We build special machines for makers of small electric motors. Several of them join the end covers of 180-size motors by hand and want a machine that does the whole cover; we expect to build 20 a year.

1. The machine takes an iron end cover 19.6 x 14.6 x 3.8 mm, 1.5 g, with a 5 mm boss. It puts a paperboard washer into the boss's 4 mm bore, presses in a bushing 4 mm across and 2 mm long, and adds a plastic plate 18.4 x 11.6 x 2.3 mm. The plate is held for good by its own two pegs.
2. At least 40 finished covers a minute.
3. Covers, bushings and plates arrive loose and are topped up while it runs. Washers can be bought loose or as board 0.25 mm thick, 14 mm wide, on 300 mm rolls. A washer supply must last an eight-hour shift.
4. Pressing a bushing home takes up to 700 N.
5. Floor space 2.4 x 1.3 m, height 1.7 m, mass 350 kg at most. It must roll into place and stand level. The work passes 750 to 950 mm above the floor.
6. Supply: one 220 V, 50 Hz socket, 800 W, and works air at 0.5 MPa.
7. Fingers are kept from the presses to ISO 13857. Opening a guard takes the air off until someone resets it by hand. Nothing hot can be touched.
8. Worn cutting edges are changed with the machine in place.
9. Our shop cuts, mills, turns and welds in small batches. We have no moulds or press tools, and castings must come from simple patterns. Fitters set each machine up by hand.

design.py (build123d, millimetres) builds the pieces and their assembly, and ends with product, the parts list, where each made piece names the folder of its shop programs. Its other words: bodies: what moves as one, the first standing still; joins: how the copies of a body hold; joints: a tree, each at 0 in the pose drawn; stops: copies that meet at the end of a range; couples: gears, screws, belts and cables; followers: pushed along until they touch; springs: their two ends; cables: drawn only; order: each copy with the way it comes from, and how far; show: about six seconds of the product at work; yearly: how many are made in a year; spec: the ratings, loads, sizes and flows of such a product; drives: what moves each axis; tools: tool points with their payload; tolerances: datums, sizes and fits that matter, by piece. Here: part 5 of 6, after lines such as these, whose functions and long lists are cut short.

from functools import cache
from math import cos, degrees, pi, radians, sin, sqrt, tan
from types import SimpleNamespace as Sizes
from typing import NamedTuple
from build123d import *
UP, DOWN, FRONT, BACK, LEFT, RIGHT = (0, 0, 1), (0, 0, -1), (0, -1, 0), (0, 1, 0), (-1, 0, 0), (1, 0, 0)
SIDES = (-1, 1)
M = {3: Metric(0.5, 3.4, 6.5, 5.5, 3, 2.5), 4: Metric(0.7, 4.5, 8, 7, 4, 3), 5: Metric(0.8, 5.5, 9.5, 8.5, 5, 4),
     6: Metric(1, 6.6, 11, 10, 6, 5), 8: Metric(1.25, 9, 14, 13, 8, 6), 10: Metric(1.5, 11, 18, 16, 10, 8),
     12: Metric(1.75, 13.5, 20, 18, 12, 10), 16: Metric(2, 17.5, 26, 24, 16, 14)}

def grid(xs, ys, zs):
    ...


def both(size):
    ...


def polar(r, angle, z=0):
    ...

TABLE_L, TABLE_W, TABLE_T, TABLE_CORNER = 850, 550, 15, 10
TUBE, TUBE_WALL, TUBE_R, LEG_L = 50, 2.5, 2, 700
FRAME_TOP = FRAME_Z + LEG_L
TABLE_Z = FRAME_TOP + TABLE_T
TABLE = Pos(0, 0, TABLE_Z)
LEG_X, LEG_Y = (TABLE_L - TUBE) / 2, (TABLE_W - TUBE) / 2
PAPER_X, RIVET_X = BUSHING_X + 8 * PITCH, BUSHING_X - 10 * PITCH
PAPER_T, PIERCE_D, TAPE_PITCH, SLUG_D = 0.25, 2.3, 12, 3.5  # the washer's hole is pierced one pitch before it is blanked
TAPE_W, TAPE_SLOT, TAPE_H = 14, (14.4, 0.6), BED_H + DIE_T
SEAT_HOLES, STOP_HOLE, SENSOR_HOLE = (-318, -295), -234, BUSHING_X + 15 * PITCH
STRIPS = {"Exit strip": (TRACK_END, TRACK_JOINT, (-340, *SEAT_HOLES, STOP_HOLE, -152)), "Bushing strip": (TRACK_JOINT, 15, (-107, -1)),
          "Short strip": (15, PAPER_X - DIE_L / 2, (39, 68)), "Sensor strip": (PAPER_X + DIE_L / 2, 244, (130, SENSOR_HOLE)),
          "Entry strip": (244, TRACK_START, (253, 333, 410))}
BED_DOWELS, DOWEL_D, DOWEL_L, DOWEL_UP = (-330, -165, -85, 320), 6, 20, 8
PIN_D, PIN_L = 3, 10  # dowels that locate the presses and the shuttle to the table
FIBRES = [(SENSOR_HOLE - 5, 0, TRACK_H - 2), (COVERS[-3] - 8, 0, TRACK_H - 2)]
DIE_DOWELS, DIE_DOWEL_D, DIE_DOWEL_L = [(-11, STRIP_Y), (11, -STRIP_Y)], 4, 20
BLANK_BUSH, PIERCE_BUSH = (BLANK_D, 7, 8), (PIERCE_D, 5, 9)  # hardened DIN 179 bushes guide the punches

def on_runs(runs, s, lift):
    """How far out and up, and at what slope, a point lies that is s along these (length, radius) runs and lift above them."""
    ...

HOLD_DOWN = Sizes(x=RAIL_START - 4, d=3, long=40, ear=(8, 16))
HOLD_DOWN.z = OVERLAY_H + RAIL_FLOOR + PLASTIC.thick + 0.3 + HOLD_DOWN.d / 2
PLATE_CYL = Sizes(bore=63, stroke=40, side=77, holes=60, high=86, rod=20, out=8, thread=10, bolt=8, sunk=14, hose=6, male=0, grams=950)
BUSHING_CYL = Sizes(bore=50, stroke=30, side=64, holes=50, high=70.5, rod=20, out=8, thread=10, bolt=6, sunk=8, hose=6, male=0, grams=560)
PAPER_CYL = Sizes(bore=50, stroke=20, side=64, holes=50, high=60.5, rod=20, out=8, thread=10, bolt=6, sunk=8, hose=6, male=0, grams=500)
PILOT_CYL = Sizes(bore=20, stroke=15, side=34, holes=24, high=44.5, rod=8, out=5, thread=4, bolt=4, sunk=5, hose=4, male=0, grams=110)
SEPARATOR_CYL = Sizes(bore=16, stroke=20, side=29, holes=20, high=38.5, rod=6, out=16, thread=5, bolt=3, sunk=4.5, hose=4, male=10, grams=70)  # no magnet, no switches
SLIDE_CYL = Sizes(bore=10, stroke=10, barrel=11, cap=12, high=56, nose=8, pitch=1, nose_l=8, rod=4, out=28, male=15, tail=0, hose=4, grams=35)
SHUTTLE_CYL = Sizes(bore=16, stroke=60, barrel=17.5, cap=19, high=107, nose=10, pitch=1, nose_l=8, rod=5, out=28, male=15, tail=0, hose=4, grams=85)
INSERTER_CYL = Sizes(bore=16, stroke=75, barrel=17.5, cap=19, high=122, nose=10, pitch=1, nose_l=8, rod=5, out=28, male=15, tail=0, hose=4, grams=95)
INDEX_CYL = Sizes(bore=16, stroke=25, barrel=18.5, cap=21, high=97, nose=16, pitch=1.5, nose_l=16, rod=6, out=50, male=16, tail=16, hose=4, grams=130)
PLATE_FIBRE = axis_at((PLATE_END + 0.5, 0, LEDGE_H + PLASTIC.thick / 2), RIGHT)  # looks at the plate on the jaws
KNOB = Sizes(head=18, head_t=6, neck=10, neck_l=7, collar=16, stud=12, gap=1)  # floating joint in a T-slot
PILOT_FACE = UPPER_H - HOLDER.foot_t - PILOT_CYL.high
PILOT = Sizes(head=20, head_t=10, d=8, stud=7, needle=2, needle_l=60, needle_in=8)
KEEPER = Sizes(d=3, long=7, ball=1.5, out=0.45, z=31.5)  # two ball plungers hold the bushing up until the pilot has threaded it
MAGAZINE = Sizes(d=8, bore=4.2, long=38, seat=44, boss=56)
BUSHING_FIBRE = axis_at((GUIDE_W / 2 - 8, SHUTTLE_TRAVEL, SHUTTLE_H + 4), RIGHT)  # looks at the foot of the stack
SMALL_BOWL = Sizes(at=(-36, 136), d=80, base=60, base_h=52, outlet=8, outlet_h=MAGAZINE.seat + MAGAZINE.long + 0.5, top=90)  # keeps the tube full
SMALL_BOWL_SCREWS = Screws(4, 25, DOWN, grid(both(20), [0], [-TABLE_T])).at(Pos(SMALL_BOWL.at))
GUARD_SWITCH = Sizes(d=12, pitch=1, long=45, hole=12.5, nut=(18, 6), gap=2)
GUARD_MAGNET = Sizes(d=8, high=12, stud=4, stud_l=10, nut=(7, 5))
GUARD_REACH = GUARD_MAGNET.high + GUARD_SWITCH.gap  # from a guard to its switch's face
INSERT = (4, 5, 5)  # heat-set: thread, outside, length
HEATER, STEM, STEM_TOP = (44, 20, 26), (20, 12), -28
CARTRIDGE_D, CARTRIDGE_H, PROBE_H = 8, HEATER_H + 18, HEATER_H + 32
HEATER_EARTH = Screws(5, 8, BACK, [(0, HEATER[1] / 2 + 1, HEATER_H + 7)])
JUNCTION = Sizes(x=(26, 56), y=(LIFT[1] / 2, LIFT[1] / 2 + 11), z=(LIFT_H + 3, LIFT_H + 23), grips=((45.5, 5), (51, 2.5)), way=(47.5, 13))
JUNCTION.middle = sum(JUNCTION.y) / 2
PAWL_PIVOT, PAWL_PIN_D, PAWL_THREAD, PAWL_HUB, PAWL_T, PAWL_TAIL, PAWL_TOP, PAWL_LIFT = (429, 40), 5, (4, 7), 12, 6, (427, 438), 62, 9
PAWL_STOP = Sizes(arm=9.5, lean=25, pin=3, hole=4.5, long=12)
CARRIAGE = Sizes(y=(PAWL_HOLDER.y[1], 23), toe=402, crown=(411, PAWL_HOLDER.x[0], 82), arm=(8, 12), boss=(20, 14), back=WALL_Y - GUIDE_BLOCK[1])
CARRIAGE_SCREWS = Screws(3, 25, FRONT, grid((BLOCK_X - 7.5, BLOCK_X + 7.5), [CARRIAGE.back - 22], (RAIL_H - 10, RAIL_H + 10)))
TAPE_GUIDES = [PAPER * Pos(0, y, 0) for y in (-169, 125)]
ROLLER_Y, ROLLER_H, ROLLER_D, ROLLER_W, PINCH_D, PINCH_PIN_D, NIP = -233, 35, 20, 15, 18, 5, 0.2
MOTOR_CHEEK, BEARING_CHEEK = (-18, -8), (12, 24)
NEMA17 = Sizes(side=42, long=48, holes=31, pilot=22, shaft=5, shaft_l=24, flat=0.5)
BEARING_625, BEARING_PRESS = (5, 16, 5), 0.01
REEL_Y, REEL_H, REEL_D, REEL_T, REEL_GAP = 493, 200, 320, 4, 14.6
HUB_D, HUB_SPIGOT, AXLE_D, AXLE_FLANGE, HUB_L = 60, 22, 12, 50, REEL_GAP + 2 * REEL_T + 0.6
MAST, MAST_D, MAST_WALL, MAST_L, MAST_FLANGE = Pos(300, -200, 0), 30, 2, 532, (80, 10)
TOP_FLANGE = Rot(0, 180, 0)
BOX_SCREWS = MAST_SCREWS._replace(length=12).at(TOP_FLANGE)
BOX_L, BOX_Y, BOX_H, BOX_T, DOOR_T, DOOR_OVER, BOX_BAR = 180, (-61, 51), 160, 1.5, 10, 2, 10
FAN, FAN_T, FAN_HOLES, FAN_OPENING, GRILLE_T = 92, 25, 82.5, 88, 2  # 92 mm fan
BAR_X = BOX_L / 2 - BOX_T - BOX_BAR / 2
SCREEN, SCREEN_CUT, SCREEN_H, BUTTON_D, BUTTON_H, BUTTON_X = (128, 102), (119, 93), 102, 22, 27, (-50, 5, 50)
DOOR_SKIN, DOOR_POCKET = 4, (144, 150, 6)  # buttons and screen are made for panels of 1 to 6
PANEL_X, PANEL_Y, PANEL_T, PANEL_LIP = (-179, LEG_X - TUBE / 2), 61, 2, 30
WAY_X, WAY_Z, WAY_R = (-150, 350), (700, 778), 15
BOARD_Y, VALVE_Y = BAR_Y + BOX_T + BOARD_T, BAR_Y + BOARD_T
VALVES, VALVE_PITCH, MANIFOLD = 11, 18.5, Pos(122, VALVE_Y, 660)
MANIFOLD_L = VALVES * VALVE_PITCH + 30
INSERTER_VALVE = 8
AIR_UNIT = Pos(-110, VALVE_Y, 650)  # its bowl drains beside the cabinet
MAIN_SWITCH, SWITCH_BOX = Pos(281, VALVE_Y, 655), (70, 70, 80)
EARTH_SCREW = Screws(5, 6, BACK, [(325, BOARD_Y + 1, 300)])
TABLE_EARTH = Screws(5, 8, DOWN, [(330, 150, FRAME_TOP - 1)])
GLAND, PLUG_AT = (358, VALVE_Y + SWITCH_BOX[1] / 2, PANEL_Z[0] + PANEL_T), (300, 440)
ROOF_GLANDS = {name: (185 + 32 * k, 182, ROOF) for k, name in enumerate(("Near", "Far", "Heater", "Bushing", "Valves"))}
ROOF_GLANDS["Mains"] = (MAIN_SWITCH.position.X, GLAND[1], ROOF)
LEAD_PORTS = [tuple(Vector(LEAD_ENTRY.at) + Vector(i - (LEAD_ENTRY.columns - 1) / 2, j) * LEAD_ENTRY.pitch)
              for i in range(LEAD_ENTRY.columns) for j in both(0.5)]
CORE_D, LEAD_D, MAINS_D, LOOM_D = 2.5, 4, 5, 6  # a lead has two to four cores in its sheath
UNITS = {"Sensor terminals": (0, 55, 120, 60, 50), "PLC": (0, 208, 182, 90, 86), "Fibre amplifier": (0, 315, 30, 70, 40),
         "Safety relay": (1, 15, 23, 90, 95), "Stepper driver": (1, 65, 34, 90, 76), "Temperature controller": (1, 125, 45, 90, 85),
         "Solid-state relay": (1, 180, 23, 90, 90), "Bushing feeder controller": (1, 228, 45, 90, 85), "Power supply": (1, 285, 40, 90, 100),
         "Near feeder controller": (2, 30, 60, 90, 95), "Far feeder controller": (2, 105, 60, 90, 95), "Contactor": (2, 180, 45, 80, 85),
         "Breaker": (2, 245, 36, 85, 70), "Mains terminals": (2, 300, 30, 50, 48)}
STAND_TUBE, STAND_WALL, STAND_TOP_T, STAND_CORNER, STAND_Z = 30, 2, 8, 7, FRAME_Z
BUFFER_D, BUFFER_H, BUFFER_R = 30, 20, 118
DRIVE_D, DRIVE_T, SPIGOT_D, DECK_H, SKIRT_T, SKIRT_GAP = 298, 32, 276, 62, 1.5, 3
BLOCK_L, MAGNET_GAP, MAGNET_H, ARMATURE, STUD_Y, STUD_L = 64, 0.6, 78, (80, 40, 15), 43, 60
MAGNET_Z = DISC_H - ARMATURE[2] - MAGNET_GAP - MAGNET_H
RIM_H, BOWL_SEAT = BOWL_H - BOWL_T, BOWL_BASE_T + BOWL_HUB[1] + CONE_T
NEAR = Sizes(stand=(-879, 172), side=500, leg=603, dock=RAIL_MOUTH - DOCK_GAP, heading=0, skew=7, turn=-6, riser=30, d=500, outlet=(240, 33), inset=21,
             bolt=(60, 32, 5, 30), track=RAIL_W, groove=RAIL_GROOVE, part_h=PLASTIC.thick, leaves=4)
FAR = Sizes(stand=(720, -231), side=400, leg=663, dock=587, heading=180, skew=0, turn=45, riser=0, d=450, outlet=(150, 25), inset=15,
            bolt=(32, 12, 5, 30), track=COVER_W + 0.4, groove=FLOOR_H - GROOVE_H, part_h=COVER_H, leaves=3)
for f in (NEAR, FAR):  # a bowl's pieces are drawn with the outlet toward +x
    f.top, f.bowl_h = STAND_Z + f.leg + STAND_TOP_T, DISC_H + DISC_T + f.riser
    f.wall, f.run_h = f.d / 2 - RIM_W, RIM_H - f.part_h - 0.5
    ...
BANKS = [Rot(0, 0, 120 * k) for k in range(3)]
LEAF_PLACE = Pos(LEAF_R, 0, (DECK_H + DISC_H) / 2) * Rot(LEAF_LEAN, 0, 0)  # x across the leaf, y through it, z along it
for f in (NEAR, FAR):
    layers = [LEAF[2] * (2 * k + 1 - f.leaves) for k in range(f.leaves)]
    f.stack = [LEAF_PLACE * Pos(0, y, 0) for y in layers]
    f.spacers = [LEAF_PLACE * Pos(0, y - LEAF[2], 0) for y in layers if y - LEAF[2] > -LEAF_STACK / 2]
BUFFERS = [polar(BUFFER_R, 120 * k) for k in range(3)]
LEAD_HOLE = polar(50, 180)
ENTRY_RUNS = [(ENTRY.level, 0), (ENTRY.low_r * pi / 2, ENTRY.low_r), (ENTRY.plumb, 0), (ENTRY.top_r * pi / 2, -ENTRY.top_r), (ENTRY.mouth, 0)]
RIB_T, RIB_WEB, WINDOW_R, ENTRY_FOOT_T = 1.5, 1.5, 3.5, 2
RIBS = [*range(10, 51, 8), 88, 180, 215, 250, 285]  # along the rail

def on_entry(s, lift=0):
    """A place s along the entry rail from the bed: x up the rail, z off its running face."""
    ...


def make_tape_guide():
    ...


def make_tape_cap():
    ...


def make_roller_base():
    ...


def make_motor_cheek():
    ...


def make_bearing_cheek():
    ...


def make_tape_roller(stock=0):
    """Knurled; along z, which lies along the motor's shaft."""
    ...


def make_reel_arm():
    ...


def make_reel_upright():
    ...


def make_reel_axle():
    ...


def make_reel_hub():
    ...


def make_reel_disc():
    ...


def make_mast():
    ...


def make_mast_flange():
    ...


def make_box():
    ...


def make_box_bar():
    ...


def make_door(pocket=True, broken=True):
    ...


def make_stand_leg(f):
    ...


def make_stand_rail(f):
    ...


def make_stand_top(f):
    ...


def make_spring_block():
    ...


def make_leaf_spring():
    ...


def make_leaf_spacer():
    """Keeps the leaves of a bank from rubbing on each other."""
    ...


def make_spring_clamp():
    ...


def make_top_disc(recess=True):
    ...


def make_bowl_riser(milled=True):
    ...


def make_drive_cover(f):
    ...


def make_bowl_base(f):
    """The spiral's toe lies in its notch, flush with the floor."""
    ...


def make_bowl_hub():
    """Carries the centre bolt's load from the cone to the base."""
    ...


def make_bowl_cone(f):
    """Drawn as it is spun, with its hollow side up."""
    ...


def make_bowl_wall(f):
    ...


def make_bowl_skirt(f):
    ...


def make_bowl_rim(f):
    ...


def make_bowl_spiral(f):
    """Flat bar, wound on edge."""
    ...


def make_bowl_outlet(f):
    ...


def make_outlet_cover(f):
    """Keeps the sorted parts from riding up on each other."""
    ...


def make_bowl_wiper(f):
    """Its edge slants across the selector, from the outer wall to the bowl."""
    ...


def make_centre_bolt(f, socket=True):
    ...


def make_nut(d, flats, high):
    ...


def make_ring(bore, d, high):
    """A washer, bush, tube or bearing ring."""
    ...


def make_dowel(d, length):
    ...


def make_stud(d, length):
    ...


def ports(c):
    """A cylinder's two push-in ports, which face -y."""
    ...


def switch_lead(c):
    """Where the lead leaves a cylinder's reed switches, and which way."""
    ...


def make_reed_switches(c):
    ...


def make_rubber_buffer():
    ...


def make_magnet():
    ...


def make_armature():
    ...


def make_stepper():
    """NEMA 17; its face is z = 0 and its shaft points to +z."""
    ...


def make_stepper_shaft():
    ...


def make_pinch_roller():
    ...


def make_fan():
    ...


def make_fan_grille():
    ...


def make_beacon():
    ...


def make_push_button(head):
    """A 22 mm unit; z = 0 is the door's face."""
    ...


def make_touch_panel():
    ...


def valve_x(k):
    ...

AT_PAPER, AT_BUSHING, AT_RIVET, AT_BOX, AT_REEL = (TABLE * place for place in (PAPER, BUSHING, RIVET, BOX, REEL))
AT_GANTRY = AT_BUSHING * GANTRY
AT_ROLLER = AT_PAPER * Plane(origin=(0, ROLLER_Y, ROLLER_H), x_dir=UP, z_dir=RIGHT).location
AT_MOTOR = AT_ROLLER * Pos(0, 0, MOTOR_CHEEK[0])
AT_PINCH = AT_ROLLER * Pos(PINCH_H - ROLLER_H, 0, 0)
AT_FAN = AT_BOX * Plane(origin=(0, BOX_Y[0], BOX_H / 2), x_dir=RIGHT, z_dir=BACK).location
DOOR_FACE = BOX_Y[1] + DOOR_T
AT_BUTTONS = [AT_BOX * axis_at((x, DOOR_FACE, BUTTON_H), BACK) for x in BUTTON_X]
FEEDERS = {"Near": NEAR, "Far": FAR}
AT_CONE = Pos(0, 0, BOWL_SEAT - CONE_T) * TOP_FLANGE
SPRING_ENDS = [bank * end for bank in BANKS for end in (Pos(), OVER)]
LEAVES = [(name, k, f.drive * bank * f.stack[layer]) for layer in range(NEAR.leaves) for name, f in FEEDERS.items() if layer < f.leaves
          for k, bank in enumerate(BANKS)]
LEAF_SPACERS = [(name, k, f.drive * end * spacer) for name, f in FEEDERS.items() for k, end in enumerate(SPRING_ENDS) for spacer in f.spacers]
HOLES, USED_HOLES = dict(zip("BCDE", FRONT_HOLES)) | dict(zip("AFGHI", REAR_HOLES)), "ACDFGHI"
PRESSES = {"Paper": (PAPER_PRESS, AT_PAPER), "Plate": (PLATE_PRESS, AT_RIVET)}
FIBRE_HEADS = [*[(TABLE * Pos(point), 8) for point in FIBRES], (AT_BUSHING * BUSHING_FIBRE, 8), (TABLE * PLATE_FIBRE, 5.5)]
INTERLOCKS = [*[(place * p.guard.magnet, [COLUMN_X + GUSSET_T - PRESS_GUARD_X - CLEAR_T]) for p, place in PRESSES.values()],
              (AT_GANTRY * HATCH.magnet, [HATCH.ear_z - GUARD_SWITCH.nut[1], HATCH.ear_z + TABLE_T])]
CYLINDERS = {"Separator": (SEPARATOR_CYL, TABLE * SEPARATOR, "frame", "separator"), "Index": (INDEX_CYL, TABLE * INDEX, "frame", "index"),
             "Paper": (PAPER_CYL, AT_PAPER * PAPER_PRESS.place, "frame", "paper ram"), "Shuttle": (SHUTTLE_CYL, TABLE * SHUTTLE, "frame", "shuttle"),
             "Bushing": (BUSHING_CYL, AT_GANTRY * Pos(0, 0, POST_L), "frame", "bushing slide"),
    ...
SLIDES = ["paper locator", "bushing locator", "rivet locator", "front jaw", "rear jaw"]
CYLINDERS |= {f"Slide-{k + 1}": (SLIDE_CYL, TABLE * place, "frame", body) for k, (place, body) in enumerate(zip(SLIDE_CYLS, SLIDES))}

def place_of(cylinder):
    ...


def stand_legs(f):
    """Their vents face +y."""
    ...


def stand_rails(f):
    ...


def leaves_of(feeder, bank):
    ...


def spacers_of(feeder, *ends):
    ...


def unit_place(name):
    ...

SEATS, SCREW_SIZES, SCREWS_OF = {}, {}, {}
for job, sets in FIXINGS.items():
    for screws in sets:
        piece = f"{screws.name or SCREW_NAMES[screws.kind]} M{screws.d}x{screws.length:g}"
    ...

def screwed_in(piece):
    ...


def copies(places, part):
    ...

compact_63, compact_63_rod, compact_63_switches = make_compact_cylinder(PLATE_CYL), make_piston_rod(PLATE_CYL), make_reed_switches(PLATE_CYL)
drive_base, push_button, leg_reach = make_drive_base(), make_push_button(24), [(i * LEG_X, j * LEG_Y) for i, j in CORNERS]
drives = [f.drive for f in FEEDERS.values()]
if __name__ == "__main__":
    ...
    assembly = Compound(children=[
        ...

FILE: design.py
        place_of("Inserter") * make_reed_switches(INSERTER_CYL),  # Inserter reed switches-1
        place_of("Riveter") * compact_63,  # Riveter cylinder-1
        place_of("Riveter") * compact_63_rod,  # Riveter piston rod-1
        place_of("Riveter") * compact_63_switches,  # Riveter reed switches-1

        *copies([TABLE * place for place in TAPE_GUIDES], make_tape_guide()),  # Tape guide
        *copies([TABLE * place for place in TAPE_GUIDES], make_tape_cap()),  # Tape cap
        AT_PAPER * make_roller_base(),  # Roller base-1
        AT_PAPER * make_motor_cheek(),  # Motor cheek-1
        AT_PAPER * make_bearing_cheek(),  # Bearing cheek-1
        AT_MOTOR * make_stepper(),  # Stepper motor-1

        AT_MOTOR * make_stepper_shaft(),  # Stepper shaft-1
        AT_ROLLER * make_tape_roller(),  # Tape roller-1
        AT_ROLLER * Pos(0, 0, BEARING_CHEEK[0]) * make_ring(BEARING_625[0], 8.5, BEARING_625[2]),  # Bearing inner ring-1
        AT_ROLLER * Pos(0, 0, BEARING_CHEEK[0]) * make_ring(8.6, *BEARING_625[1:]),  # Bearing outer ring-1
        AT_PINCH * make_pinch_roller(),  # Pinch roller-1
        AT_PINCH * Pos(0, 0, MOTOR_CHEEK[0] + 2) * make_dowel(PINCH_PIN_D, 40),  # Pinch pin-1
        AT_PAPER * make_reel_arm(),  # Reel arm-1
        AT_PAPER * make_reel_upright(),  # Reel upright-1
        AT_REEL * make_reel_axle(),  # Reel axle-1
        AT_REEL * make_reel_hub(),  # Reel hub-1
        *copies([AT_REEL * Rot(0, 180, 0), AT_REEL], make_reel_disc()),  # Reel disc
        AT_REEL * Pos(0, 0, -TAPE_W / 2) * make_ring(HUB_D, REEL_D - 20, TAPE_W),  # Paper roll-1
        AT_REEL * Pos(0, 0, HUB_L / 2) * make_ring(10.5, 20, 2),  # Washer M10-1
        AT_REEL * Pos(0, 0, HUB_L / 2 + 2) * make_ring(10.5, 20, 0.5),  # Wave washer M10-1
        AT_REEL * Pos(0, 0, HUB_L / 2 + 2.6) * make_nut(10, 16, 11.4),  # Lock nut M10-1

        TABLE * MAST * make_mast(),  # Mast-1
        *copies([TABLE * MAST, AT_BOX * TOP_FLANGE], make_mast_flange()),  # Mast flange
        AT_BOX * make_box(),  # Control box-1
        *copies([AT_BOX * Pos(s * BAR_X, 0, 0) for s in SIDES], make_box_bar()),  # Box bar
        AT_BOX * make_door(),  # Door-1
        *copies([AT_BOX * Pos(x, y, BOX_T) for x, y, _ in BOX_SCREWS.points], make_nut(6, 10, 5.2)),  # Nut M6
        AT_FAN * Pos(0, 0, BOX_T) * make_fan(),  # Fan-1
        AT_FAN * Pos(0, 0, -GRILLE_T) * make_fan_grille(),  # Fan grille-1
        *copies([AT_FAN * Pos(point) for point in grid(both(FAN_HOLES / 2), both(FAN_HOLES / 2), [BOX_T + FAN_T])], make_nut(4, 7, 3.2)),  # Nut M4
        AT_BOX * Pos(0, 0, BOX_H) * make_beacon(),  # Beacon-1
        AT_BOX * Pos(0, DOOR_FACE, SCREEN_H) * make_touch_panel(),  # Touch panel-1
        AT_BUTTONS[0] * make_push_button(40),  # Stop button-1
        *copies(AT_BUTTONS[1:], push_button),  # Push button
        *copies([*[at * Pos(0, 0, -DOOR_SKIN - 5) for at in AT_BUTTONS], AT_BOX * Pos(0, 0, BOX_H - BOX_T - 5)], make_ring(BUTTON_D, 29, 5)),  # Ring nut

        *copies(stand_legs(NEAR), make_stand_leg(NEAR)),  # Near stand leg
        *copies(stand_rails(NEAR), make_stand_rail(NEAR)),  # Near stand rail
        Pos(*NEAR.stand, NEAR.top) * make_stand_top(NEAR),  # Near stand top-1
        NEAR.drive * drive_base,  # Near drive base-1
        NEAR.drive * make_drive_cover(NEAR),  # Near drive cover-1
        NEAR.bowl * make_bowl_base(NEAR),  # Near bowl base-1
        NEAR.bowl * AT_CONE * make_bowl_cone(NEAR),  # Near bowl cone-1
        NEAR.bowl * make_bowl_wall(NEAR),  # Near bowl wall-1
        NEAR.bowl * make_bowl_skirt(NEAR),  # Near bowl skirt-1
        NEAR.bowl * make_bowl_rim(NEAR),  # Near bowl rim-1
        NEAR.bowl * make_bowl_spiral(NEAR),  # Near bowl spiral-1
        NEAR.bowl * make_bowl_outlet(NEAR),  # Near bowl outlet-1
        NEAR.bowl * make_outlet_cover(NEAR),  # Near outlet cover-1
        NEAR.bowl * NEAR.selector * make_bowl_wiper(NEAR),  # Near bowl wiper-1
        NEAR.bowl * Pos(0, 0, BOWL_SEAT) * make_centre_bolt(NEAR),  # Near centre bolt-1
        *copies(stand_legs(FAR), make_stand_leg(FAR)),  # Far stand leg
        *copies(stand_rails(FAR), make_stand_rail(FAR)),  # Far stand rail
        Pos(*FAR.stand, FAR.top) * make_stand_top(FAR),  # Far stand top-1
        FAR.drive * drive_base,  # Far drive base-1
        FAR.drive * make_drive_cover(FAR),  # Far drive cover-1
        FAR.bowl * make_bowl_base(FAR),  # Far bowl base-1
        FAR.bowl * AT_CONE * make_bowl_cone(FAR),  # Far bowl cone-1
        FAR.bowl * make_bowl_wall(FAR),  # Far bowl wall-1
        FAR.bowl * make_bowl_skirt(FAR),  # Far bowl skirt-1
        FAR.bowl * make_bowl_rim(FAR),  # Far bowl rim-1
        FAR.bowl * make_bowl_spiral(FAR),  # Far bowl spiral-1
        FAR.bowl * make_bowl_outlet(FAR),  # Far bowl outlet-1
        FAR.bowl * make_outlet_cover(FAR),  # Far outlet cover-1
        FAR.bowl * FAR.selector * make_bowl_wiper(FAR),  # Far bowl wiper-1
        FAR.bowl * Pos(0, 0, BOWL_SEAT) * make_centre_bolt(FAR),  # Far centre bolt-1
        *copies([drive * Pos(point) for drive in drives for point in BUFFERS], make_rubber_buffer()),  # Rubber buffer
        *copies([drive * end for drive in drives for end in SPRING_ENDS], make_spring_block()),  # Spring block
        *copies([f.drive * end * f.stack[-1] for f in FEEDERS.values() for end in SPRING_ENDS], make_spring_clamp()),  # Spring clamp
        *copies([place for *_, place in LEAVES], make_leaf_spring()),  # Leaf spring
        *copies([place for *_, place in LEAF_SPACERS], make_leaf_spacer()),  # Leaf spacer
        *copies(drives, make_top_disc()),  # Top disc
        *copies(drives, make_armature()),  # Armature
        *copies([drive * Pos(0, 0, MAGNET_Z) for drive in drives], make_magnet()),  # Feeder magnet
        *copies([drive * Pos(0, y, DECK_H - 14 + STUD_L) for drive in drives for y in both(STUD_Y)], make_stud(8, STUD_L)),  # Magnet stud
        *copies([drive * Pos(0, y, z) for drive in drives for z in (MAGNET_Z - 6.8, MAGNET_Z + 6) for y in both(STUD_Y)], make_nut(8, 13, 6.8)),  # Nut M8
        *copies([f.bowl for f in FEEDERS.values()], make_bowl_hub()),  # Bowl hub
        NEAR.drive * make_bowl_riser(),  # Bowl riser-1

        *screwed_in("Button screw M3x6"),  # Button screw M3x6
        *screwed_in("Button screw M3x10"),  # Button screw M3x10
        *screwed_in("Button screw M3x20"),  # Button screw M3x20
        *screwed_in("Button screw M4x6"),  # Button screw M4x6
        *screwed_in("Button screw M4x8"),  # Button screw M4x8
        *screwed_in("Button screw M4x16"),  # Button screw M4x16
        *screwed_in("Button screw M4x35"),  # Button screw M4x35
        *screwed_in("Button screw M5x10"),  # Button screw M5x10
        *screwed_in("Button screw M6x12"),  # Button screw M6x12
        *screwed_in("Cap screw M3x10"),  # Cap screw M3x10
        *screwed_in("Cap screw M3x12"),  # Cap screw M3x12
        *screwed_in("Cap screw M3x25"),  # Cap screw M3x25
        *screwed_in("Cap screw M3x40"),  # Cap screw M3x40
        *screwed_in("Cap screw M4x10"),  # Cap screw M4x10
        *screwed_in("Cap screw M4x12"),  # Cap screw M4x12
        *screwed_in("Cap screw M4x16"),  # Cap screw M4x16
        *screwed_in("Cap screw M4x20"),  # Cap screw M4x20
        *screwed_in("Cap screw M4x25"),  # Cap screw M4x25
        *screwed_in("Cap screw M4x30"),  # Cap screw M4x30
        *screwed_in("Cap screw M4x50"),  # Cap screw M4x50
        *screwed_in("Cap screw M4x55"),  # Cap screw M4x55
        *screwed_in("Cap screw M5x6"),  # Cap screw M5x6
        *screwed_in("Cap screw M5x8"),  # Cap screw M5x8
        *screwed_in("Cap screw M5x12"),  # Cap screw M5x12
        *screwed_in("Cap screw M5x16"),  # Cap screw M5x16
        *screwed_in("Cap screw M5x20"),  # Cap screw M5x20
        *screwed_in("Cap screw M6x10"),  # Cap screw M6x10
        *screwed_in("Cap screw M6x12"),  # Cap screw M6x12
        *screwed_in("Cap screw M6x16"),  # Cap screw M6x16
        *screwed_in("Cap screw M6x25"),  # Cap screw M6x25
        *screwed_in("Cap screw M6x60"),  # Cap screw M6x60
        *screwed_in("Cap screw M6x75"),  # Cap screw M6x75
        *screwed_in("Cap screw M8x16"),  # Cap screw M8x16
        *screwed_in("Cap screw M8x20"),  # Cap screw M8x20
        *screwed_in("Cap screw M8x25"),  # Cap screw M8x25
        *screwed_in("Cap screw M8x35"),  # Cap screw M8x35
        *screwed_in("Cap screw M8x80"),  # Cap screw M8x80
        *screwed_in("Clamp screw M5x20"),  # Clamp screw M5x20
        *screwed_in("Countersunk screw M3x10"),  # Countersunk screw M3x10
        *screwed_in("Countersunk screw M4x12"),  # Countersunk screw M4x12
        *screwed_in("Countersunk screw M4x16"),  # Countersunk screw M4x16
        *screwed_in("Countersunk screw M4x20"),  # Countersunk screw M4x20
        *screwed_in("Countersunk screw M4x40"),  # Countersunk screw M4x40
        *screwed_in("Countersunk screw M4x50"),  # Countersunk screw M4x50
        *screwed_in("Countersunk screw M4x60"),  # Countersunk screw M4x60
        *screwed_in("Countersunk screw M5x16"),  # Countersunk screw M5x16
        *screwed_in("Countersunk screw M5x20"),  # Countersunk screw M5x20
        *screwed_in("Countersunk screw M6x20"),  # Countersunk screw M6x20
        *screwed_in("Countersunk screw M8x30"),  # Countersunk screw M8x30
        *screwed_in("Hex bolt M5x16"),  # Hex bolt M5x16
        *screwed_in("Hex bolt M6x70"),  # Hex bolt M6x70
        *screwed_in("Set screw M3x6"),  # Set screw M3x6
        *screwed_in("Set screw M4x6"),  # Set screw M4x6
        *screwed_in("Set screw M5x4"),  # Set screw M5x4
        *screwed_in("Set screw M5x16"),  # Set screw M5x16
        *screwed_in("Set screw M8x8"),  # Set screw M8x8
    ])


# ================================================================ hoses and cables
# Air: 0.5 MPa inlet > shut-off, filter-regulator, pressure switch, dump valve > eleven 5/2 valves (24 V, 0.05 A each) > two hoses to each cylinder.
#   The three locators share one valve, and so do the two jaws. A regulator on the inserter's valve feeds its down stroke with 0.12 MPa.
# 220 V 50 Hz, 4 A: plug > lockable main switch > mains terminals > 6 A breaker with 30 mA earth leakage trip > power supply,
#   temperature controller and contactor. Every 220 V cable is gripped by a gland in the cabinet's roof.
#   Contactor > three feeder controllers > the two feeder magnets (1.2 A each) and the bushing feeder (0.1 A).
#   Contactor > solid-state relay > heater terminals on the lift beam > thermal cut-out > 150 W cartridge (0.7 A).
#   Earth: mains terminals > lugs on the mounting plate and the table, and a third core to each feeder and to the heater block's lug.
# 24 V, 5 A from the power supply: PLC (0.5 A), safety relay (0.1 A), sensor terminals (0.3 A), touch panel (0.3 A), fan (0.1 A).
#   Safety relay, reset by the second push button > contactor coil, dump valve, stepper driver (1.7 A peak). Both its channels run through
#   the stop button and the three guard switches in series, so taking a guard off dumps the air.
# PLC inputs: 27 reed switches through the sensor terminals, four fibre heads through their amplifier (two for covers, one for the bushings
#   and one for the plate: the cycle waits for each), pressure switch, start button. The PLC counts the tape off its roll.
# PLC outputs: eleven valves, step and direction, three feeder controllers, beacon. Thermocouple > temperature controller > solid-state relay.
HOSE, LEAD = "clear", "light grey plastic"
HOLES |= {"round the end": (TABLE_L / 2 + 40, 110)}
WIRING_Y = BOARD_Y + 108
CABLES, FREE_PORTS = [], iter(LEAD_PORTS[4:] + LEAD_PORTS[:4])


def spot(place, *point):
    return (place * Pos(*point)).position


def lay(d, finish, corners, rides=None):
    """A line along these corners, with bends of 3.3 diameters; rides = (body, n): its first n corners move with that body."""
    corners = [Vector(c) for c in corners]
    ways = [(b - a).normalized() for a, b in zip(corners, corners[1:])]
    body = lambda k: rides[0] if rides and k < rides[1] else "frame"
    through = [(body(0), corners[0], ways[0])]
    for k, (a, b) in enumerate(zip(ways, ways[1:]), 1):
        if a.get_angle(b) > 1:
            reach = 3.3 * d * tan(radians(a.get_angle(b)) / 2)
            through += [(body(k), corners[k] - a * reach, a), (body(k), corners[k] + b * reach, b)]
    through.append((body(len(ways)), corners[-1], ways[-1]))
    CABLES.append({"d": d, "finish": finish, "through": [[on, [round(v, 2) for v in at], [round(v, 3) for v in way]] for on, at, way in through]})


def terminal(unit, k, row=1):
    """The way to a unit's k-th terminal in its upper (1) or lower (-1) row, from the plane of the wiring."""
    _, _, wide, high, deep = UNITS[unit]
    end = spot(unit_place(unit), 7.5 * (k - (int(wide // 7.5) - 1) / 2), 0.6 * deep, row * 0.4 * high)
    return [Vector(end.X, WIRING_Y + 5 * (k % 3), end.Z), end]


def led_in(unit, k, row=1, gland=None):
    """The way to a terminal from under the cabinet's roof: below this gland, or the next free port of the entry grommet."""
    return [Vector(ROOF_GLANDS[gland] if gland else next(FREE_PORTS)) - Vector(0, 0, 28), *terminal(unit, k, row)]


def valve(k, port, shift=0):
    """The way down into a port of the manifold."""
    return [spot(MANIFOLD, valve_x(k) + shift, 7 + 12 * port, 29)]


def to_panel(start, end):
    """Under the table, from above or below start to the end of the way on the mounting plate."""
    z, goal = (FRAME_TOP - TUBE - 5 - 4 * (len(CABLES) % 8) if start[0] > LEG_X else WAY_Z[1] - 8 - 5 * (len(CABLES) % 12)), end[0]
    return [(start[0], start[1], z), *([(goal.X, PANEL_Y - 45, z)] if start[1] < PANEL_Y else []), (goal.X, goal.Y, z), *end]


def drop(corners, hole, slot, end):
    """On to one of the nine places in a hole of the table, and through it to the panel."""
    x, y, _ = Vector(HOLES[hole]) + Vector(polar(9 * (slot < 8), 45 * slot))
    return [*corners, (x, y, Vector(corners[-1]).Z), *to_panel((x, y), end)]


def over(start, out, *bends):
    """From a point, a first step out, and on through these (x, y), or (x, y, height over the table)."""
    corners = [start, start + out]
    for x, y, *h in bends:
        corners.append(Vector(x, y, TABLE_Z + h[0] if h else corners[-1].Z))
    return corners


def gantry(u, v):
    return tuple(spot(AT_GANTRY, u, v, 0))[:2]


# cylinder: valve, shift on it, each hose's (step out, bends, hole, slot), the same for the lead of its two reed switches
END = "round the end"
ROUTES = {"Separator": (0, 0, (19, [], END, 4), (29, [], END, 2), None),
          "Index": (1, 0, (16, [(492, 70)], END, 6), (16, [(579, 52), (505, 52)], END, 7), (14, [(572, 46, 54), (510, 60, 52)], END, 0)),
          "Paper": (2, 0, (22, [(146, -76), (146, 0)], "H", 5), (22, [(154, -76), (154, 0, 150)], "H", 6), (20, [], "H", 0)),
          "Slide-1": (3, -5, (20, [], "D", 0), (20, [], "D", 7), (27, [(60, -153)], "D", 6)),
          "Slide-2": (3, 0, (14, [(-41, -123)], "D", 3), (20, [], "D", 5), (30, [], "C", 0)),
          "Slide-3": (3, 5, (40, [], "C", 3), (20, [], "C", 5), (35, [(-190, -161)], "C", 6)),
          "Shuttle": (4, 0, (16, [(-87, 200, 14), (-30, 200, 14)], "F", 3), (16, [(-87, 240, 14), (-25, 215, 14)], "F", 2),
                      (15, [(-15, 250)], "F", 1)),
          "Bushing": (5, 0, (22, [gantry(-44, -57), gantry(-44, 60)], "G", 3),
                      (22, [gantry(44, -57), (*gantry(44, -10), 290), gantry(44, 55)], "G", 7),
                      (20, [(*gantry(52, 20), 285), gantry(52, 62)], "G", 0)),
          "Pilot": (6, 0, (15, [gantry(-27, -34), gantry(-27, 60)], "G", 4), (15, [gantry(-27, -34), gantry(-27, 50)], "G", 5),
                    (14, [gantry(31, 50)], "G", 6)),
          "Slide-4": (7, -4, (40, [], "C", 2), (20, [], "C", 8), (35, [(-190, -161)], "C", 7)),
          "Slide-5": (7, 4, (16, [(-235, 125)], "A", 7), (16, [(-235, 170)], "A", 1), (14, [], "A", 5)),
          "Inserter": (INSERTER_VALVE, 0, (16, [(-228, 26)], "I", 4), (16, [(-226, 30, 290)], "I", 3), (14, [(-266, 32), (-240, 44, 230)], "I", 2)),
          "Plate": (9, 0, (22, [(-204, -114), (-204, 0)], "I", 7), (22, [(-208, -114), (-208, -30, 215)], "I", 8), (22, [(-196, 0, 200)], "I", 0))}
for n, (cylinder, (k, shift, *lines, lead)) in enumerate(ROUTES.items()):
    c, place, on, _ = CYLINDERS[cylinder]
    for port, (point, (out, bends, hole, slot)) in enumerate(zip(ports(c), lines)):
        start = spot(place, *point)
        corners = over(start, spot(place, point[0], point[1] - out, point[2]) - start, *bends)
        lay(c.hose, HOSE, drop(corners, hole, slot, valve(k, port, shift)), (on, 3))
    if lead:
        (point, way), (out, bends, hole, slot) = switch_lead(c), lead
        start = spot(place, *point)
        corners = over(start, spot(place, *(Vector(point) + Vector(way) * out)) - start, *bends)
        lay(LEAD_D, LEAD, drop(corners, hole, slot, led_in("Sensor terminals", n)), (on, 2))

BEHIND = (PANEL_X[0] - 25, 135)  # lines from under the riveting station pass the panel's edge here
for port, point in enumerate(ports(PLATE_CYL)):
    start = spot(place_of("Riveter"), *point)
    lay(PLATE_CYL.hose, HOSE, over(start, Vector(0, 75, 0),
                                   (BEHIND[0] + 10 * port, BEHIND[1])) + to_panel((BEHIND[0] + 10 * port, BEHIND[1]), valve(VALVES - 1, port)))
lay(LEAD_D, LEAD, over(spot(place_of("Riveter"), *switch_lead(PLATE_CYL)[0]), Vector(15, 0, 0),
                       (BEHIND[0], 150)) + to_panel((BEHIND[0], 150), led_in("Sensor terminals", len(ROUTES))))

# The heater's own wires ride with it and end in the terminal box on the lift beam. From its cord grips two flexible cables hang in a loop under the shelf.
for d, colour, start, out, x in ((3, "white", (HEATER[0] / 2, 0, CARTRIDGE_H), (12, 0, 0), 46),
                                        (3, "white", (5.5, -STEM[1] / 2 - 6, PROBE_H), (14, 0, 0), 41),
                                        (CORE_D, "white", (0, STEM[1] / 2 + 5, PROBE_H), (0, 10.5, 0), 35),
                                        (CORE_D, "green", (5, *HEATER_EARTH.points[0][1:]), (8, 8, 0), 30)):
    corners = [*over(spot(AT_RIVET, *start), Vector(out), (RIVET_X + x, JUNCTION.middle)), spot(AT_RIVET, x, JUNCTION.middle, JUNCTION.z[1])]
    lay(d, f"{colour} glass fibre", corners, ("riveter", len(corners)))
for (x, d), (beyond, low), end in zip(JUNCTION.grips, ((140, -218), (130, -208)),
                                      (led_in("Solid-state relay", 0, gland="Heater"), led_in("Temperature controller", 0))):
    loop = [spot(AT_RIVET, u, JUNCTION.middle, z) for u, z in ((x, JUNCTION.z[0]), (x, low), (beyond, low))]
    lay(d, "black rubber", [*loop, *to_panel((loop[-1].X, loop[-1].Y), end)], ("riveter", 2))

for k, (point, bends, hole) in enumerate(zip(FIBRES, ([(SENSOR_HOLE - 5, 35), (200, 44, 12)],
                                                      [(FIBRES[1][0], 72), (440, 72)]), ("H", END))):
    lay(2.2, "black plastic", drop(over(spot(TABLE, *point) + Vector(0, 0, 15), Vector(0, 0, 10), *bends), hole, 1, led_in("Fibre amplifier", k)))
for k, place, hole, slot in ((2, AT_BUSHING * BUSHING_FIBRE, "G", 2), (3, TABLE * PLATE_FIBRE, "I", 5)):
    lay(2.2, "black plastic", drop(over(spot(place, 0, 0, 15), Vector(12, 0, 0)), hole, slot, led_in("Fibre amplifier", k)))
lay(MAINS_D, "black rubber", drop(over(spot(AT_BUSHING, SMALL_BOWL.at[0] + SMALL_BOWL.base / 2, SMALL_BOWL.at[1], 20), Vector(15, 0, 0)), "F", 6,
                                  led_in("Bushing feeder controller", 0, gland="Bushing")))
lay(LEAD_D, LEAD, drop(over(spot(AT_PAPER, MOTOR_CHEEK[0] - NEMA17.long + 5, ROLLER_Y + NEMA17.side / 2, ROLLER_H), Vector(0, 30, 0)), "D", 8,
                       led_in("Stepper driver", 0)))

# down the mast: the back of a device in the box, the way its lead leaves, and where it ends
BUTTON_BACK = DOOR_FACE - 45
for slot, (point, out, end) in enumerate((((-20, DOOR_FACE - 26, SCREEN_H), (0, -15, 0), led_in("PLC", 0)),
                                          ((BUTTON_X[2], BUTTON_BACK, BUTTON_H), (0, -15, 0), led_in("Safety relay", 0)),
                                          ((BUTTON_X[0], BUTTON_BACK, BUTTON_H), (0, -15, 0), led_in("Safety relay", 1)),
                                          ((BUTTON_X[1], BUTTON_BACK, BUTTON_H), (0, -14, 0), led_in("PLC", 1)),
                                          ((0, BOX_Y[0] + BOX_T + FAN_T, BOX_H / 2), (0, 14, 0), led_in("Power supply", 0)),
                                          ((0, 0, BOX_H - 20), (0, 0, -25), led_in("PLC", 2)))):
    x, y = [(-7, 4), (7, -4), (-7, -4), (5, 2), (0, -8), (0, 0)][slot]
    start = spot(AT_BOX, *point)
    inside = [start] if out[2] else [start, start + Vector(out)]
    top = spot(AT_BOX, x, y, inside[-1].Z - AT_BOX.position.Z)
    lay(LEAD_D, LEAD, [*inside, *([top] if (top - inside[-1]).length > 1 else []), *to_panel((top.X, top.Y), end)])

for name, f in FEEDERS.items():
    coil, down = spot(f.drive, -25, 0, MAGNET_Z + 35), spot(f.drive, *LEAD_HOLE)
    under, end = f.top - STAND_TOP_T - STAND_TUBE - 18, led_in(f"{name} feeder controller", 0, gland=name)
    across = [(-720, 340, under), (-330, 340, under), (-250, 170, 725)] if f is NEAR else [(450, -100, under), (end[0].X, PANEL_Y - 45, 725)]
    lay(MAINS_D, "black rubber", [coil, (down.X, down.Y, coil.Z), (down.X, down.Y, under), *across, (end[0].X, end[0].Y, 725), *end])


def link(a, b, d=CORE_D, finish="blue plastic"):
    lay(d, finish, [*reversed(a), *b])


def link_out(inside, outside, d=CORE_D, finish="blue plastic"):
    """From a terminal up through the roof, and level from there."""
    link(inside, [(inside[0].X, inside[0].Y, outside[0].Z), *outside], d, finish)


link(terminal("Mains terminals", 0), terminal("Breaker", 3, -1), LEAD_D, "brown plastic")
link(terminal("Mains terminals", 3), [Vector(EARTH_SCREW.points[0]) + Vector(0, y, -5) for y in (100, 0)], CORE_D, "green plastic")
for a, b in ((("Breaker", 0), ("Contactor", 5)), (("Breaker", 1), ("Temperature controller", 5, -1)), (("Breaker", 2), ("Power supply", 0, -1)),
             (("Contactor", 0, -1), ("Far feeder controller", 7, -1)), (("Contactor", 1, -1), ("Near feeder controller", 7, -1)),
             (("Contactor", 2), ("Solid-state relay", 0, -1)), (("Contactor", 3), ("Bushing feeder controller", 0, -1))):
    link(terminal(*a), terminal(*b), LEAD_D, "brown plastic")
for a, b in ((("Power supply", 2), ("PLC", 23, -1)), (("Power supply", 3), ("Safety relay", 2)), (("Power supply", 4), ("Sensor terminals", 15, -1)),
             (("Safety relay", 0, -1), ("Contactor", 0)), (("Safety relay", 1, -1), ("Stepper driver", 0, -1)),
             (("Temperature controller", 2), ("Solid-state relay", 2)),
             (("PLC", 0, -1), ("Stepper driver", 3)), (("PLC", 1, -1), ("Near feeder controller", 4)), (("PLC", 2, -1), ("Far feeder controller", 4)),
             (("PLC", 16, -1), ("Bushing feeder controller", 4)), (("PLC", 20, -1), ("Fibre amplifier", 1, -1))):
    link(terminal(*a), terminal(*b))
link(terminal("Sensor terminals", 12, -1), terminal("PLC", 4, -1), LOOM_D, LEAD)
link_out(led_in("Mains terminals", 1), [Vector(TABLE_EARTH.points[0]) + Vector(0, y, -0.5) for y in (45, 5)], CORE_D, "green plastic")
link_out(led_in("Safety relay", 2, -1), [spot(AIR_UNIT, 40, y, -34) for y in (100, 42)])
link_out(led_in("PLC", 20), [spot(AIR_UNIT, 35, y, 0) for y in (110, 50)])
link_out(led_in("PLC", 8, gland="Valves"), [spot(MANIFOLD, valve_x(VALVES - 2), y, -34) for y in (80, 52)], LOOM_D, LEAD)
# The guard switches' four-core leads are chained at the sensor terminals, and go on from there into the stop button's loop.
tails = [spot(place, 0, 0, GUARD_REACH + GUARD_SWITCH.long) for place, _ in INTERLOCKS]
for start, (hole, slot, k) in zip(tails, (("H", 2, 15), ("I", 1, 0))):
    lay(LEAD_D, LEAD, drop(over(start, Vector(15, 0, 0), (start.X + 15, 51)), hole, slot, led_in("Sensor terminals", k)))
lay(LEAD_D, LEAD, [tails[-1], *to_panel(tuple(tails[-1]), led_in("Sensor terminals", 14))])
link(terminal("Sensor terminals", 13, -1), terminal("Safety relay", 1), LEAD_D, LEAD)
lay(8, "blue plastic", [spot(AIR_UNIT, 55, 14, 0), spot(MANIFOLD, -MANIFOLD_L / 2, 14, AIR_UNIT.position.Z - MANIFOLD.position.Z)])
below, *inlet = led_in("Mains terminals", 2, gland="Mains")
lay(LOOM_D, "black rubber", [spot(MAIN_SWITCH, 0, SWITCH_BOX[1] / 2, -SWITCH_BOX[2] / 2 - 5), below, (below.X, inlet[0].Y, below.Z), *inlet])
inlet = spot(MAIN_SWITCH, SWITCH_BOX[0] / 2 + 15, SWITCH_BOX[1] / 2, 0)
lay(7, "black rubber", [inlet, (*GLAND[:2], inlet.Z), (*GLAND[:2], 11), (PLUG_AT[0], GLAND[1] + 60, 11), (*PLUG_AT, 11)])


# ================================================================ product
def made(material, finish, *names, folder=None, **more):
    return {name: {"folder": folder or name.lower().replace(" ", "_"), "material": material, "finish": finish, **more} for name in names}


def thread(male, d, start, end, pitch=None):
    return {"male": male, "d": d, "pitch": pitch or M[d].pitch, "from": list(start), "to": list(end)}


def axial(male, d, z0, z1, pitch=None):
    return thread(male, d, (0, 0, z0), (0, 0, z1), pitch)


def bought(name, finish, grams, *threads, **more):
    return {"bought": name, "finish": finish, "grams": grams, **({"threads": list(threads)} if threads else {}), **more}

def cylinder_pieces(name, c, finish):
    unit = f"{'compact' if hasattr(c, 'side') else 'round'} air cylinder {c.bore} x {c.stroke}, double acting, with throttles" + " and reed switches" * (c is not SEPARATOR_CYL)
    nose = [axial(True, c.nose, 0, -c.nose_l, c.pitch)] if hasattr(c, "nose") else []
    d = getattr(c, "thread", c.rod)
    end = axial(True, d, c.male - c.out, -c.out) if c.male else axial(False, d, -c.out, 1.5 * d + 3 - c.out)
    pieces = {f"{name} cylinder": bought(unit, finish, round(0.7 * c.grams), *nose, material="aluminium"),
              f"{name} piston rod": bought(unit, "chrome", round(0.3 * c.grams), end, material="steel")}
    if c is not SEPARATOR_CYL:
        pieces[f"{name} reed switches"] = bought(unit, "#eef2fa plastic" if c.bore == 10 else finish, 1.5 if hasattr(c, "side") else 4,
                                                 material="plastic")
    return pieces


def numbered(name, *numbers):
    return [f"{name}-{k}" for k in (range(1, numbers[0] + 1) if len(numbers) == 1 else range(numbers[0], numbers[1] + 1))]


def one(*names):
    return [f"{name}-1" for name in names]


def screws_of(*jobs):
    return [copy for job in jobs for names, _ in SCREWS_OF[job] for copy in names]


def put(way, *names, travel=400):
    """One step for each name or list of names."""
    return [{"put": [name] if isinstance(name, str) else name, "from": [round(v, 4) for v in way], "travel": travel} for name in names]


def screw(*jobs):
    return [step for job in jobs for names, way in SCREWS_OF[job] for step in put(way, names, travel=90)]


def group(name, way, first, *steps, travel=400):
    return [{"group": name, "steps": [{"put": [first] if isinstance(first, str) else first}, *[step for more in steps for step in more]]},
            *put(way, f"@{name}", travel=travel)]


def rib_on(k, way, r):
    """A rib is slid over the rods' ends, and on round their bend of radius r."""
    s = RIBS[k] + RIB_T / 2
    slope = on_runs(ENTRY_RUNS, s, 0)[2]
    swing = {"turn": {"at": list((TABLE * on_entry(s, r)).position), "axis": BACK, "angle": slope}} if slope else {}
    return [step | swing for step in put(way, f"Entry rail rib-{k + 1}", travel=60)]


def stacked(feeder, bank):
    """A bank's leaves and spacers as they lie on each other, from the lower block to the upper one."""
    across = (FEEDERS[feeder].drive * BANKS[bank] * LEAF_PLACE).inverse()
    places = {f"Leaf {part}-{n}": place for part, rows in (("spring", LEAVES), ("spacer", LEAF_SPACERS)) for n, (*_, place) in enumerate(rows, 1)}
    return sorted(leaves_of(feeder, bank) + spacers_of(feeder, 2 * bank, 2 * bank + 1), key=lambda copy: round((across * places[copy]).position.Y))


def fibre_head(k):
    return put(turn(FIBRE_HEADS[k - 1][0], UP), f"Thin nut M4-{len(SLIDES) + k}", f"Fibre head-{k}", travel=20)


def turn(place, way):
    return tuple(spot(place, *way) - place.position)


STEEL, C45, ALLOY, TOOL, STAINLESS, ALU, SHAFT, SHEET = ("mild steel S235", "steel C45", "alloy steel 42CrMo4", "tool steel O1",
                                                         "stainless steel 304", "aluminium 6061-T6",
                                                        "hardened shaft steel", "steel DC01")
GREY, PLATED, BRIGHT, TEAL, VIOLET = "#9a9fb4 paint", "#9296a8 nickel", "#d2d2d2 anodised aluminium", "#14b4b4", "#7d7dd2"
GANTRY_FRONT = turn(AT_GANTRY, FRONT)
BOWL_PARTS = [f"bowl {part}" for part in ("base", "cone", "wall", "skirt", "rim", "spiral", "outlet", "wiper")] + ["outlet cover"]

PIECES = {
    **made(STEEL, GREY, "Frame leg", "Top side rail", "Top end rail", "Low side rail", "Low end rail", "Caster pad", "Panel bar", "Cabinet bar",
           *[f"{name} stand {part}" for name in FEEDERS for part in ("leg", "rail", "top")]),
    **made(STEEL, "#6fe06f paint", "Top plate"), **made(SHEET, GREY, "Panel", "Front guard", "Rear guard", "Cabinet", "Cabinet door"),
    **made(STEEL, "zinc steel", "Mounting plate", "Valve plate"),
    **made(ALLOY, PLATED, "Exit bed", "Main bed", "Shuttle guide", "Stripper", "Bushing punch"),
    **made(ALLOY, "ground steel", "Paper ram", "Plate ram", "Shuttle", "Front jaw", "Rear jaw"),
    **made("cast iron", "#9296a8 cast iron", "Paper column", "Plate column", "Paper gib", "Plate gib"),
    **made("spring steel", "steel", "Drag spring", flexible=True),
    **made(C45, PLATED, *STRIPS, "Jaw guide"), **made(C45, "#c8c8c8 nickel", "Slide guide", "Guide cap", "Post base"),
          **made(C45, "blackened steel", "Rail floor", "Rail runner"), **made(ALLOY, "blackened steel", "Separator blade"),
    **made(STEEL, "blackened steel", *[f"Entry rail {part}" for part in ("floor rod", "side rod", "top rod", "rib", "foot", "stay")]),
    **made(C45, PLATED, "Stop dog"), **made(STAINLESS, "stainless steel", "Bowl hub"),
    **made(STEEL, PLATED, "Sensor bridge", "Track lug", "Plate stop", "Rail seat", "Front cheek", "Rear cheek", "Slide bracket", "Jaw bracket",
           "Shuttle bracket", "Shuttle cap",
           "Index wall", "Cylinder arm", "Carriage", "Pawl holder", "Stop block", "Pilot holder", "Depth bar", "Riveter shelf",
           "Reel arm",
           *[f"{name} {part}" for name in ("Paper", "Plate")
             for part in ("left leg", "right leg", "left gusset", "right gusset", "head plate")]),
    **made(STAINLESS, "#9296a8 brushed stainless steel", "Chute foot", "Chute hood", "Chute liner", "Chute slide"),
    **made(TOOL, "ground steel", "Locator", "Feed pawl", "Paper punch", "Pierce punch", "Paper die", "Plate punch", "Rivet tip"),
          **made("spring steel", "steel", "Pawl spring", "Leaf spring", "Leaf spacer", "Depth shim"),
    **made(ALLOY, "blackened steel", "Knob", threads=[axial(True, PLATE_CYL.thread, KNOB.stud, 2.5)]),
          **made(ALLOY, "blackened steel", "Long knob", threads=[axial(True, PLATE_CYL.thread, KNOB.stud, 2.5)]),
    **made(ALLOY, PLATED, "Pilot rod",
           threads=[axial(True, PILOT_CYL.thread, PILOT_FACE - PILOT_CYL.out + PILOT.stud, PILOT_FACE - PILOT_CYL.out + 1.5)]),
    **made(C45, "#c8c8c8 nickel", "Reel axle", threads=[axial(True, 10, HUB_L / 2 + 17.5, HUB_L / 2 + 2)]), **made(C45, "steel", "Tape roller"),
    **made(SHAFT, "ground steel", "Guide post", "Hanger"), **made(ALLOY, "blackened steel", "Inserter pin"),
    **made(ALU, BRIGHT, "Bridge", "Post cap", "Upper beam", "Lower beam", "Pillar", "Inserter mount", "Lift beam", "Tape guide", "Tape cap",
           "Roller base", "Motor cheek", "Bearing cheek",
           "Reel upright", "Door", "Top disc", "Bowl riser"), **made(ALU, "#a8a8a8 anodised aluminium", "Reel disc"),
    **made("PPS-GF40", "brown plastic", "Insulator"), **made("brass C360", "brass", "Heater block"),
          **made("acetal (POM)", "white plastic", "Reel hub"),
    **made(STAINLESS, "#c8c8c8 brushed stainless steel", "Mast", "Mast flange"), **made(SHEET, "#8a8a8a paint", "Control box"),
          **made(STEEL, "#8a8a8a paint", "Box bar"),
    **made(STEEL, "zinc steel", "Spring block", "Spring clamp"),
    **made("PET", "clear", *[f"{name} press {part}" for name in PRESSES for part in ("guard", "shield")],
           *[f"Gantry guard {part}" for part in ("pane", "shell", "hatch")]),
    **cylinder_pieces("Separator", SEPARATOR_CYL, PLATED), **cylinder_pieces("Index", INDEX_CYL, PLATED),
          **cylinder_pieces("Paper", PAPER_CYL, PLATED), **cylinder_pieces("Plate", PLATE_CYL, PLATED),
    **cylinder_pieces("Shuttle", SHUTTLE_CYL, f"{TEAL} paint"), **cylinder_pieces("Bushing", BUSHING_CYL, f"{TEAL} paint"),
          **cylinder_pieces("Pilot", PILOT_CYL, f"{TEAL} paint"),
    **cylinder_pieces("Inserter", INSERTER_CYL, f"{TEAL} paint"), **cylinder_pieces("Riveter", PLATE_CYL, f"{TEAL} paint"),
          **cylinder_pieces("Slide", SLIDE_CYL, "#5fb4be paint"),
    **{piece: {"bought": f"{kind} M{d}x{length:g}", **({"finish": "#a01010 paint"} if piece.startswith("Clamp") else {})}
       for piece, (kind, d, length) in SCREW_SIZES.items()},
    **{f"Thin nut M{d}": {"bought": f"ISO4035 M{d}"} for d in (4, 5, 6)}, **{f"Nut M{d}": {"bought": f"ISO4032 M{d}"} for d in (4, 6, 8)},
    "Thin nut M16": {"bought": "ISO4035 M16x1.5"}, "Lock nut M10": {"bought": "ISO7040 M10"}, "Washer M10": {"bought": "ISO7089 M10"},
          "Wave washer M10": {"bought": "DIN137 M10"},
    "Magnet stud": {"bought": f"ROD M8x{STUD_L}"}, "Bed dowel": {"bought": f"ISO2338 {DOWEL_D}x{DOWEL_L}"},
          "Die dowel": {"bought": f"ISO2338 {DIE_DOWEL_D}x{DIE_DOWEL_L}"},
    "Station dowel": {"bought": f"ISO2338 {PIN_D}x{PIN_L}"}, "Hold-down pin": {"bought": f"ISO2338 {HOLD_DOWN.d}x{HOLD_DOWN.long}"},
    **{f"{name} punch bush": bought("hardened guide bush DIN 179 {:g} x {} x {}".format(*sizes), "ground steel", grams)
       for name, sizes, grams in (("Paper", BLANK_BUSH, 1.7), ("Pierce", PIERCE_BUSH, 1.1))},
    "Guard switch": bought("coded magnetic safety switch M12 x 1, two contacts 24 V 0.25 A", "red plastic", 15,
                           axial(True, GUARD_SWITCH.d, GUARD_REACH, GUARD_REACH + GUARD_SWITCH.long, GUARD_SWITCH.pitch)),
    "Guard magnet": bought("coded permanent magnet 8 x 12 with M4 stud", "red plastic", 4, axial(True, GUARD_MAGNET.stud, 0, -GUARD_MAGNET.stud_l)),
    "Thin nut M12": {"bought": "ISO4035 M12x1"}, "Lock nut M4": {"bought": "ISO10511 M4"}, "Pane insert": {"bought": f"INSERT M{INSERT[0]}x{INSERT[2]}"},
    "Pane spacer": bought("nylon spacer 4.3 x 8 x 4", "white plastic", 0.16),
    "Grease nipple": bought("drive-in flush grease nipple 6 x 6", "zinc steel", 1),
    "Flanged sleeve": bought("flanged stainless compression limiter for M4, 6 x 9", "stainless steel", 1.4),
    "Pawl stop pin": bought(f"hardened dowel pin ISO 8734 {PAWL_STOP.pin} x {PAWL_STOP.long}", "steel", 0.7),
    "Pinch pin": {"bought": "ISO2338 5x40"}, "Pilot needle": bought(f"hardened gauge pin {PILOT.needle} x {PILOT.needle_l}", "steel", 1.5),
    "Bearing inner ring": {"bought": "BEARING 625"}, "Bearing outer ring": {"bought": "BEARING 625"}, "Cable gland": {"bought": "GLAND M16"},
    "Pawl pivot": bought("shoulder screw 5 x 6, M4", "blackened steel", 3.5, axial(True, PAWL_THREAD[0], -PAWL_T, -PAWL_T - PAWL_THREAD[1])),
    "Caster": bought("levelling caster, wheel 50, 250 kg", "#0a9c9c paint", 700),
    "Rubber buffer": bought("rubber buffer 30 x 20, M8 stud and nut, 45 Shore", "#0c7c7c rubber", 45, axial(True, 8, 12, 0),
                            axial(False, 8, -BUFFER_H, 11 - BUFFER_H)),
    "Feeder magnet": bought("half-wave feeder electromagnet 220 V 50/60 Hz 250 VA", "black paint", 1900),
          "Armature": bought("laminated armature 80 x 40 for the feeder electromagnet", "steel", 340),
    "Guide bush": bought("shoulder guide bush 20 x 30, self-lubricating, with wiper", "#1c8c1c paint", 105, material="bronze"),
    "Wiper": bought("shoulder guide bush 20 x 30, self-lubricating, with wiper", "#0c7c8c plastic", 4),
    "Lift bush": bought("sintered bronze bush 16 x 20 x 25", "bronze", 20, material="bronze"),
    "Profile rail": bought("linear guide MGN12C, rail 62", "steel", 45),
    "Runner block": bought("linear guide MGN12C, rail 62", PLATED, 34,
                           *[thread(False, 3, (x, CARRIAGE.back, z), (x, CARRIAGE.back + 4, z)) for x, _, z in CARRIAGE_SCREWS.points]),
    "Fibre head": bought("diffuse fibre sensor head M4", "steel", 1.5, axial(True, 4, 0, 12)),
    "Ball plunger": bought("spring ball plunger M3 x 7, 1 to 2 N, with locking patch", "steel", 0.3, axial(True, KEEPER.d, 0, KEEPER.long)),
    "Plunger ball": bought("spring ball plunger M3 x 7, 1 to 2 N, with locking patch", "steel", 0.014),
    "Magazine tube": bought(f"clear magazine tube {MAGAZINE.d} x {MAGAZINE.bore} x {MAGAZINE.long} for bushings", "clear", 1.6, material="acrylic"),
    # its bowl holds some 1500 bushings, half an hour's work, and is topped up while the machine runs
    "Bushing feeder": bought("miniature bowl feeder 80, 220 V 15 VA, tooled for 4 x 2 bushings", PLATED, 1000,
                             *[thread(False, 4, (x, y, 0), (x, y, 12)) for x, y, _ in SMALL_BOWL_SCREWS.points]),
    "Heater terminals": bought("ceramic terminal box, six poles 250 V 10 A, with two cord grips", "white ceramic", 15),
    "Cartridge heater": bought("cartridge heater 8 x 40, 220 V 150 W, earthed", "stainless steel", 12),
    "Thermocouple": bought("screw-in thermocouple type K, M4", "stainless steel", 2.4, axial(True, 4, 0, -8)),
    "Thermal cut-out": bought("thermal cut-out 240 C 250 V 10 A, M4 stud", "white ceramic", 4, axial(True, 4, 0, -3.5)),
    "Stepper motor": bought("stepper motor NEMA 17, 48 long, 0.5 N m, 24 V 1.7 A", "#6464c8 paint", 365,
                            *[thread(False, 3, (x, y, 0), (x, y, -5)) for x, y, _ in grid(both(NEMA17.holes / 2), both(NEMA17.holes / 2), [0])]),
    "Stepper shaft": bought("stepper motor NEMA 17, 48 long, 0.5 N m, 24 V 1.7 A", "steel", 5),
    "Pinch roller": bought("polyurethane pinch roller 18 x 14 on a 5 bore bush", "#8c90a4 rubber", 6, material="rubber"),
    "Paper roll": bought(f"paperboard tape {TAPE_W} x {PAPER_T}, roll 300", "#b4b4b4 paper", 750, prop=True),
          "Iron cover": bought("stamped iron end cover, size 180", "blackened steel", 1.5, prop=True),
    "Fan": bought("fan 92 x 25, 24 V 2 W", "white plastic", 90), "Fan grille": bought("finger guard for a 92 fan", "chrome", 30),
    "Beacon": bought("red signal beacon 24 V 1 W, M22", "#c81414 plastic", 45, axial(True, BUTTON_D, 0, -20, 1)),
    "Touch panel": bought("touch panel 4.3 inch, 24 V 7 W, snap-in", "black plastic", 250),
    "Stop button": bought("emergency stop button 22 mm, two break contacts 24 V 3 A", "red plastic", 60, axial(True, BUTTON_D, 0, -20, 1)),
    "Push button": bought("push button 22 mm, 24 V 3 A", "green plastic", 30, axial(True, BUTTON_D, 0, -20, 1)),
    "Ring nut": bought("ring nut M22 x 1", "black plastic", 2, axial(False, BUTTON_D, 0, 5, 1)),
    "Top-hat rail": bought("top-hat rail EN 60715 35 x 7.5 x 340", "zinc steel", 110),
    "Sensor terminals": bought("rail terminal module for 32 sensors, 24 V", "#3c8c50 plastic", 220),
          "PLC": bought("PLC, 36 inputs and 24 outputs, 24 V 12 W", "#c8c8be plastic", 700),
    "Fibre amplifier": bought("four-channel fibre amplifier 24 V 2 W", "black plastic", 80),
          "Safety relay": bought("two-channel safety relay 24 V 2 W, manual reset", "yellow plastic", 190),
    "Stepper driver": bought("stepper driver 24 V 2 A", "black plastic", 200),
          "Temperature controller": bought("temperature controller 220 V 4 W for a type K thermocouple", "dark grey plastic", 180),
    "Solid-state relay": bought("solid-state relay 240 V 10 A with heat sink", "black plastic", 200),
          "Power supply": bought("power supply 220 V to 24 V 5 A with fuse", "aluminium", 600),
    **{f"{name} feeder controller": bought("vibratory feeder controller 220 V 5 A, half-wave output 40 to 120 Hz, with fuse", "#e0dcc8 plastic", 550) for name in FEEDERS},
    "Bushing feeder controller": bought("vibratory feeder controller 220 V 1 A with fuse", "#e0dcc8 plastic", 300),
    "Contactor": bought("contactor 220 V 9 A, coil 24 V", "grey plastic", 350),
          "Breaker": bought("two-pole circuit breaker 220 V 6 A with 30 mA earth leakage trip (RCBO)", "white plastic", 220),
    "Main switch": bought("enclosed padlockable main switch, two poles 250 V 20 A, IP65, with glands", "yellow plastic", 300),
    "Mains terminals": bought("mains inlet terminal block L, N and PE, 250 V 20 A", "grey plastic", 50),
          "Earth lug": bought("earth ring terminal M5", "brass", 0.5),
    "Valve manifold": bought("manifold of eleven 5/2 solenoid valves, 24 V 1 W, one with a port regulator", "aluminium", 1750),
    "Air unit": bought("air unit G1/4: coupling plug, lockable shut-off, filter-regulator, pressure switch, 24 V dump valve",
                       "light grey paint", 850),
    "Entry grommet": bought("membrane cable entry grommet for 32 leads, IP54", "grey rubber", 30, material="rubber"),
    "Table grommet": bought("rubber sleeve grommet for a 30 hole", "#1e641e rubber", 3, material="rubber"),
    "Mast grommet": bought("rubber sleeve grommet for a 26 hole", "black rubber", 2.5, material="rubber"),
    "Edge trim": bought("rubber edge trim, 1150 long", "black rubber", 14, material="rubber"),
    "Mains plug": bought("mains plug 250 V 10 A with earth", "black plastic", 40)}
for name, f, colour in (("Near", NEAR, TEAL), ("Far", FAR, VIOLET)):
    PIECES |= {**made("cast iron", f"{colour} paint", f"{name} drive base", folder="drive_base"),
               **made(SHEET, f"{colour} paint", f"{name} drive cover"),
               **made(STAINLESS, f"{colour} paint", *[f"{name} {part}" for part in BOWL_PARTS]),  # polyurethane, for grip and wear
               **made(C45, f"{colour} paint", f"{name} centre bolt", threads=[axial(True, 12, -3, -f.bolt[3])])}
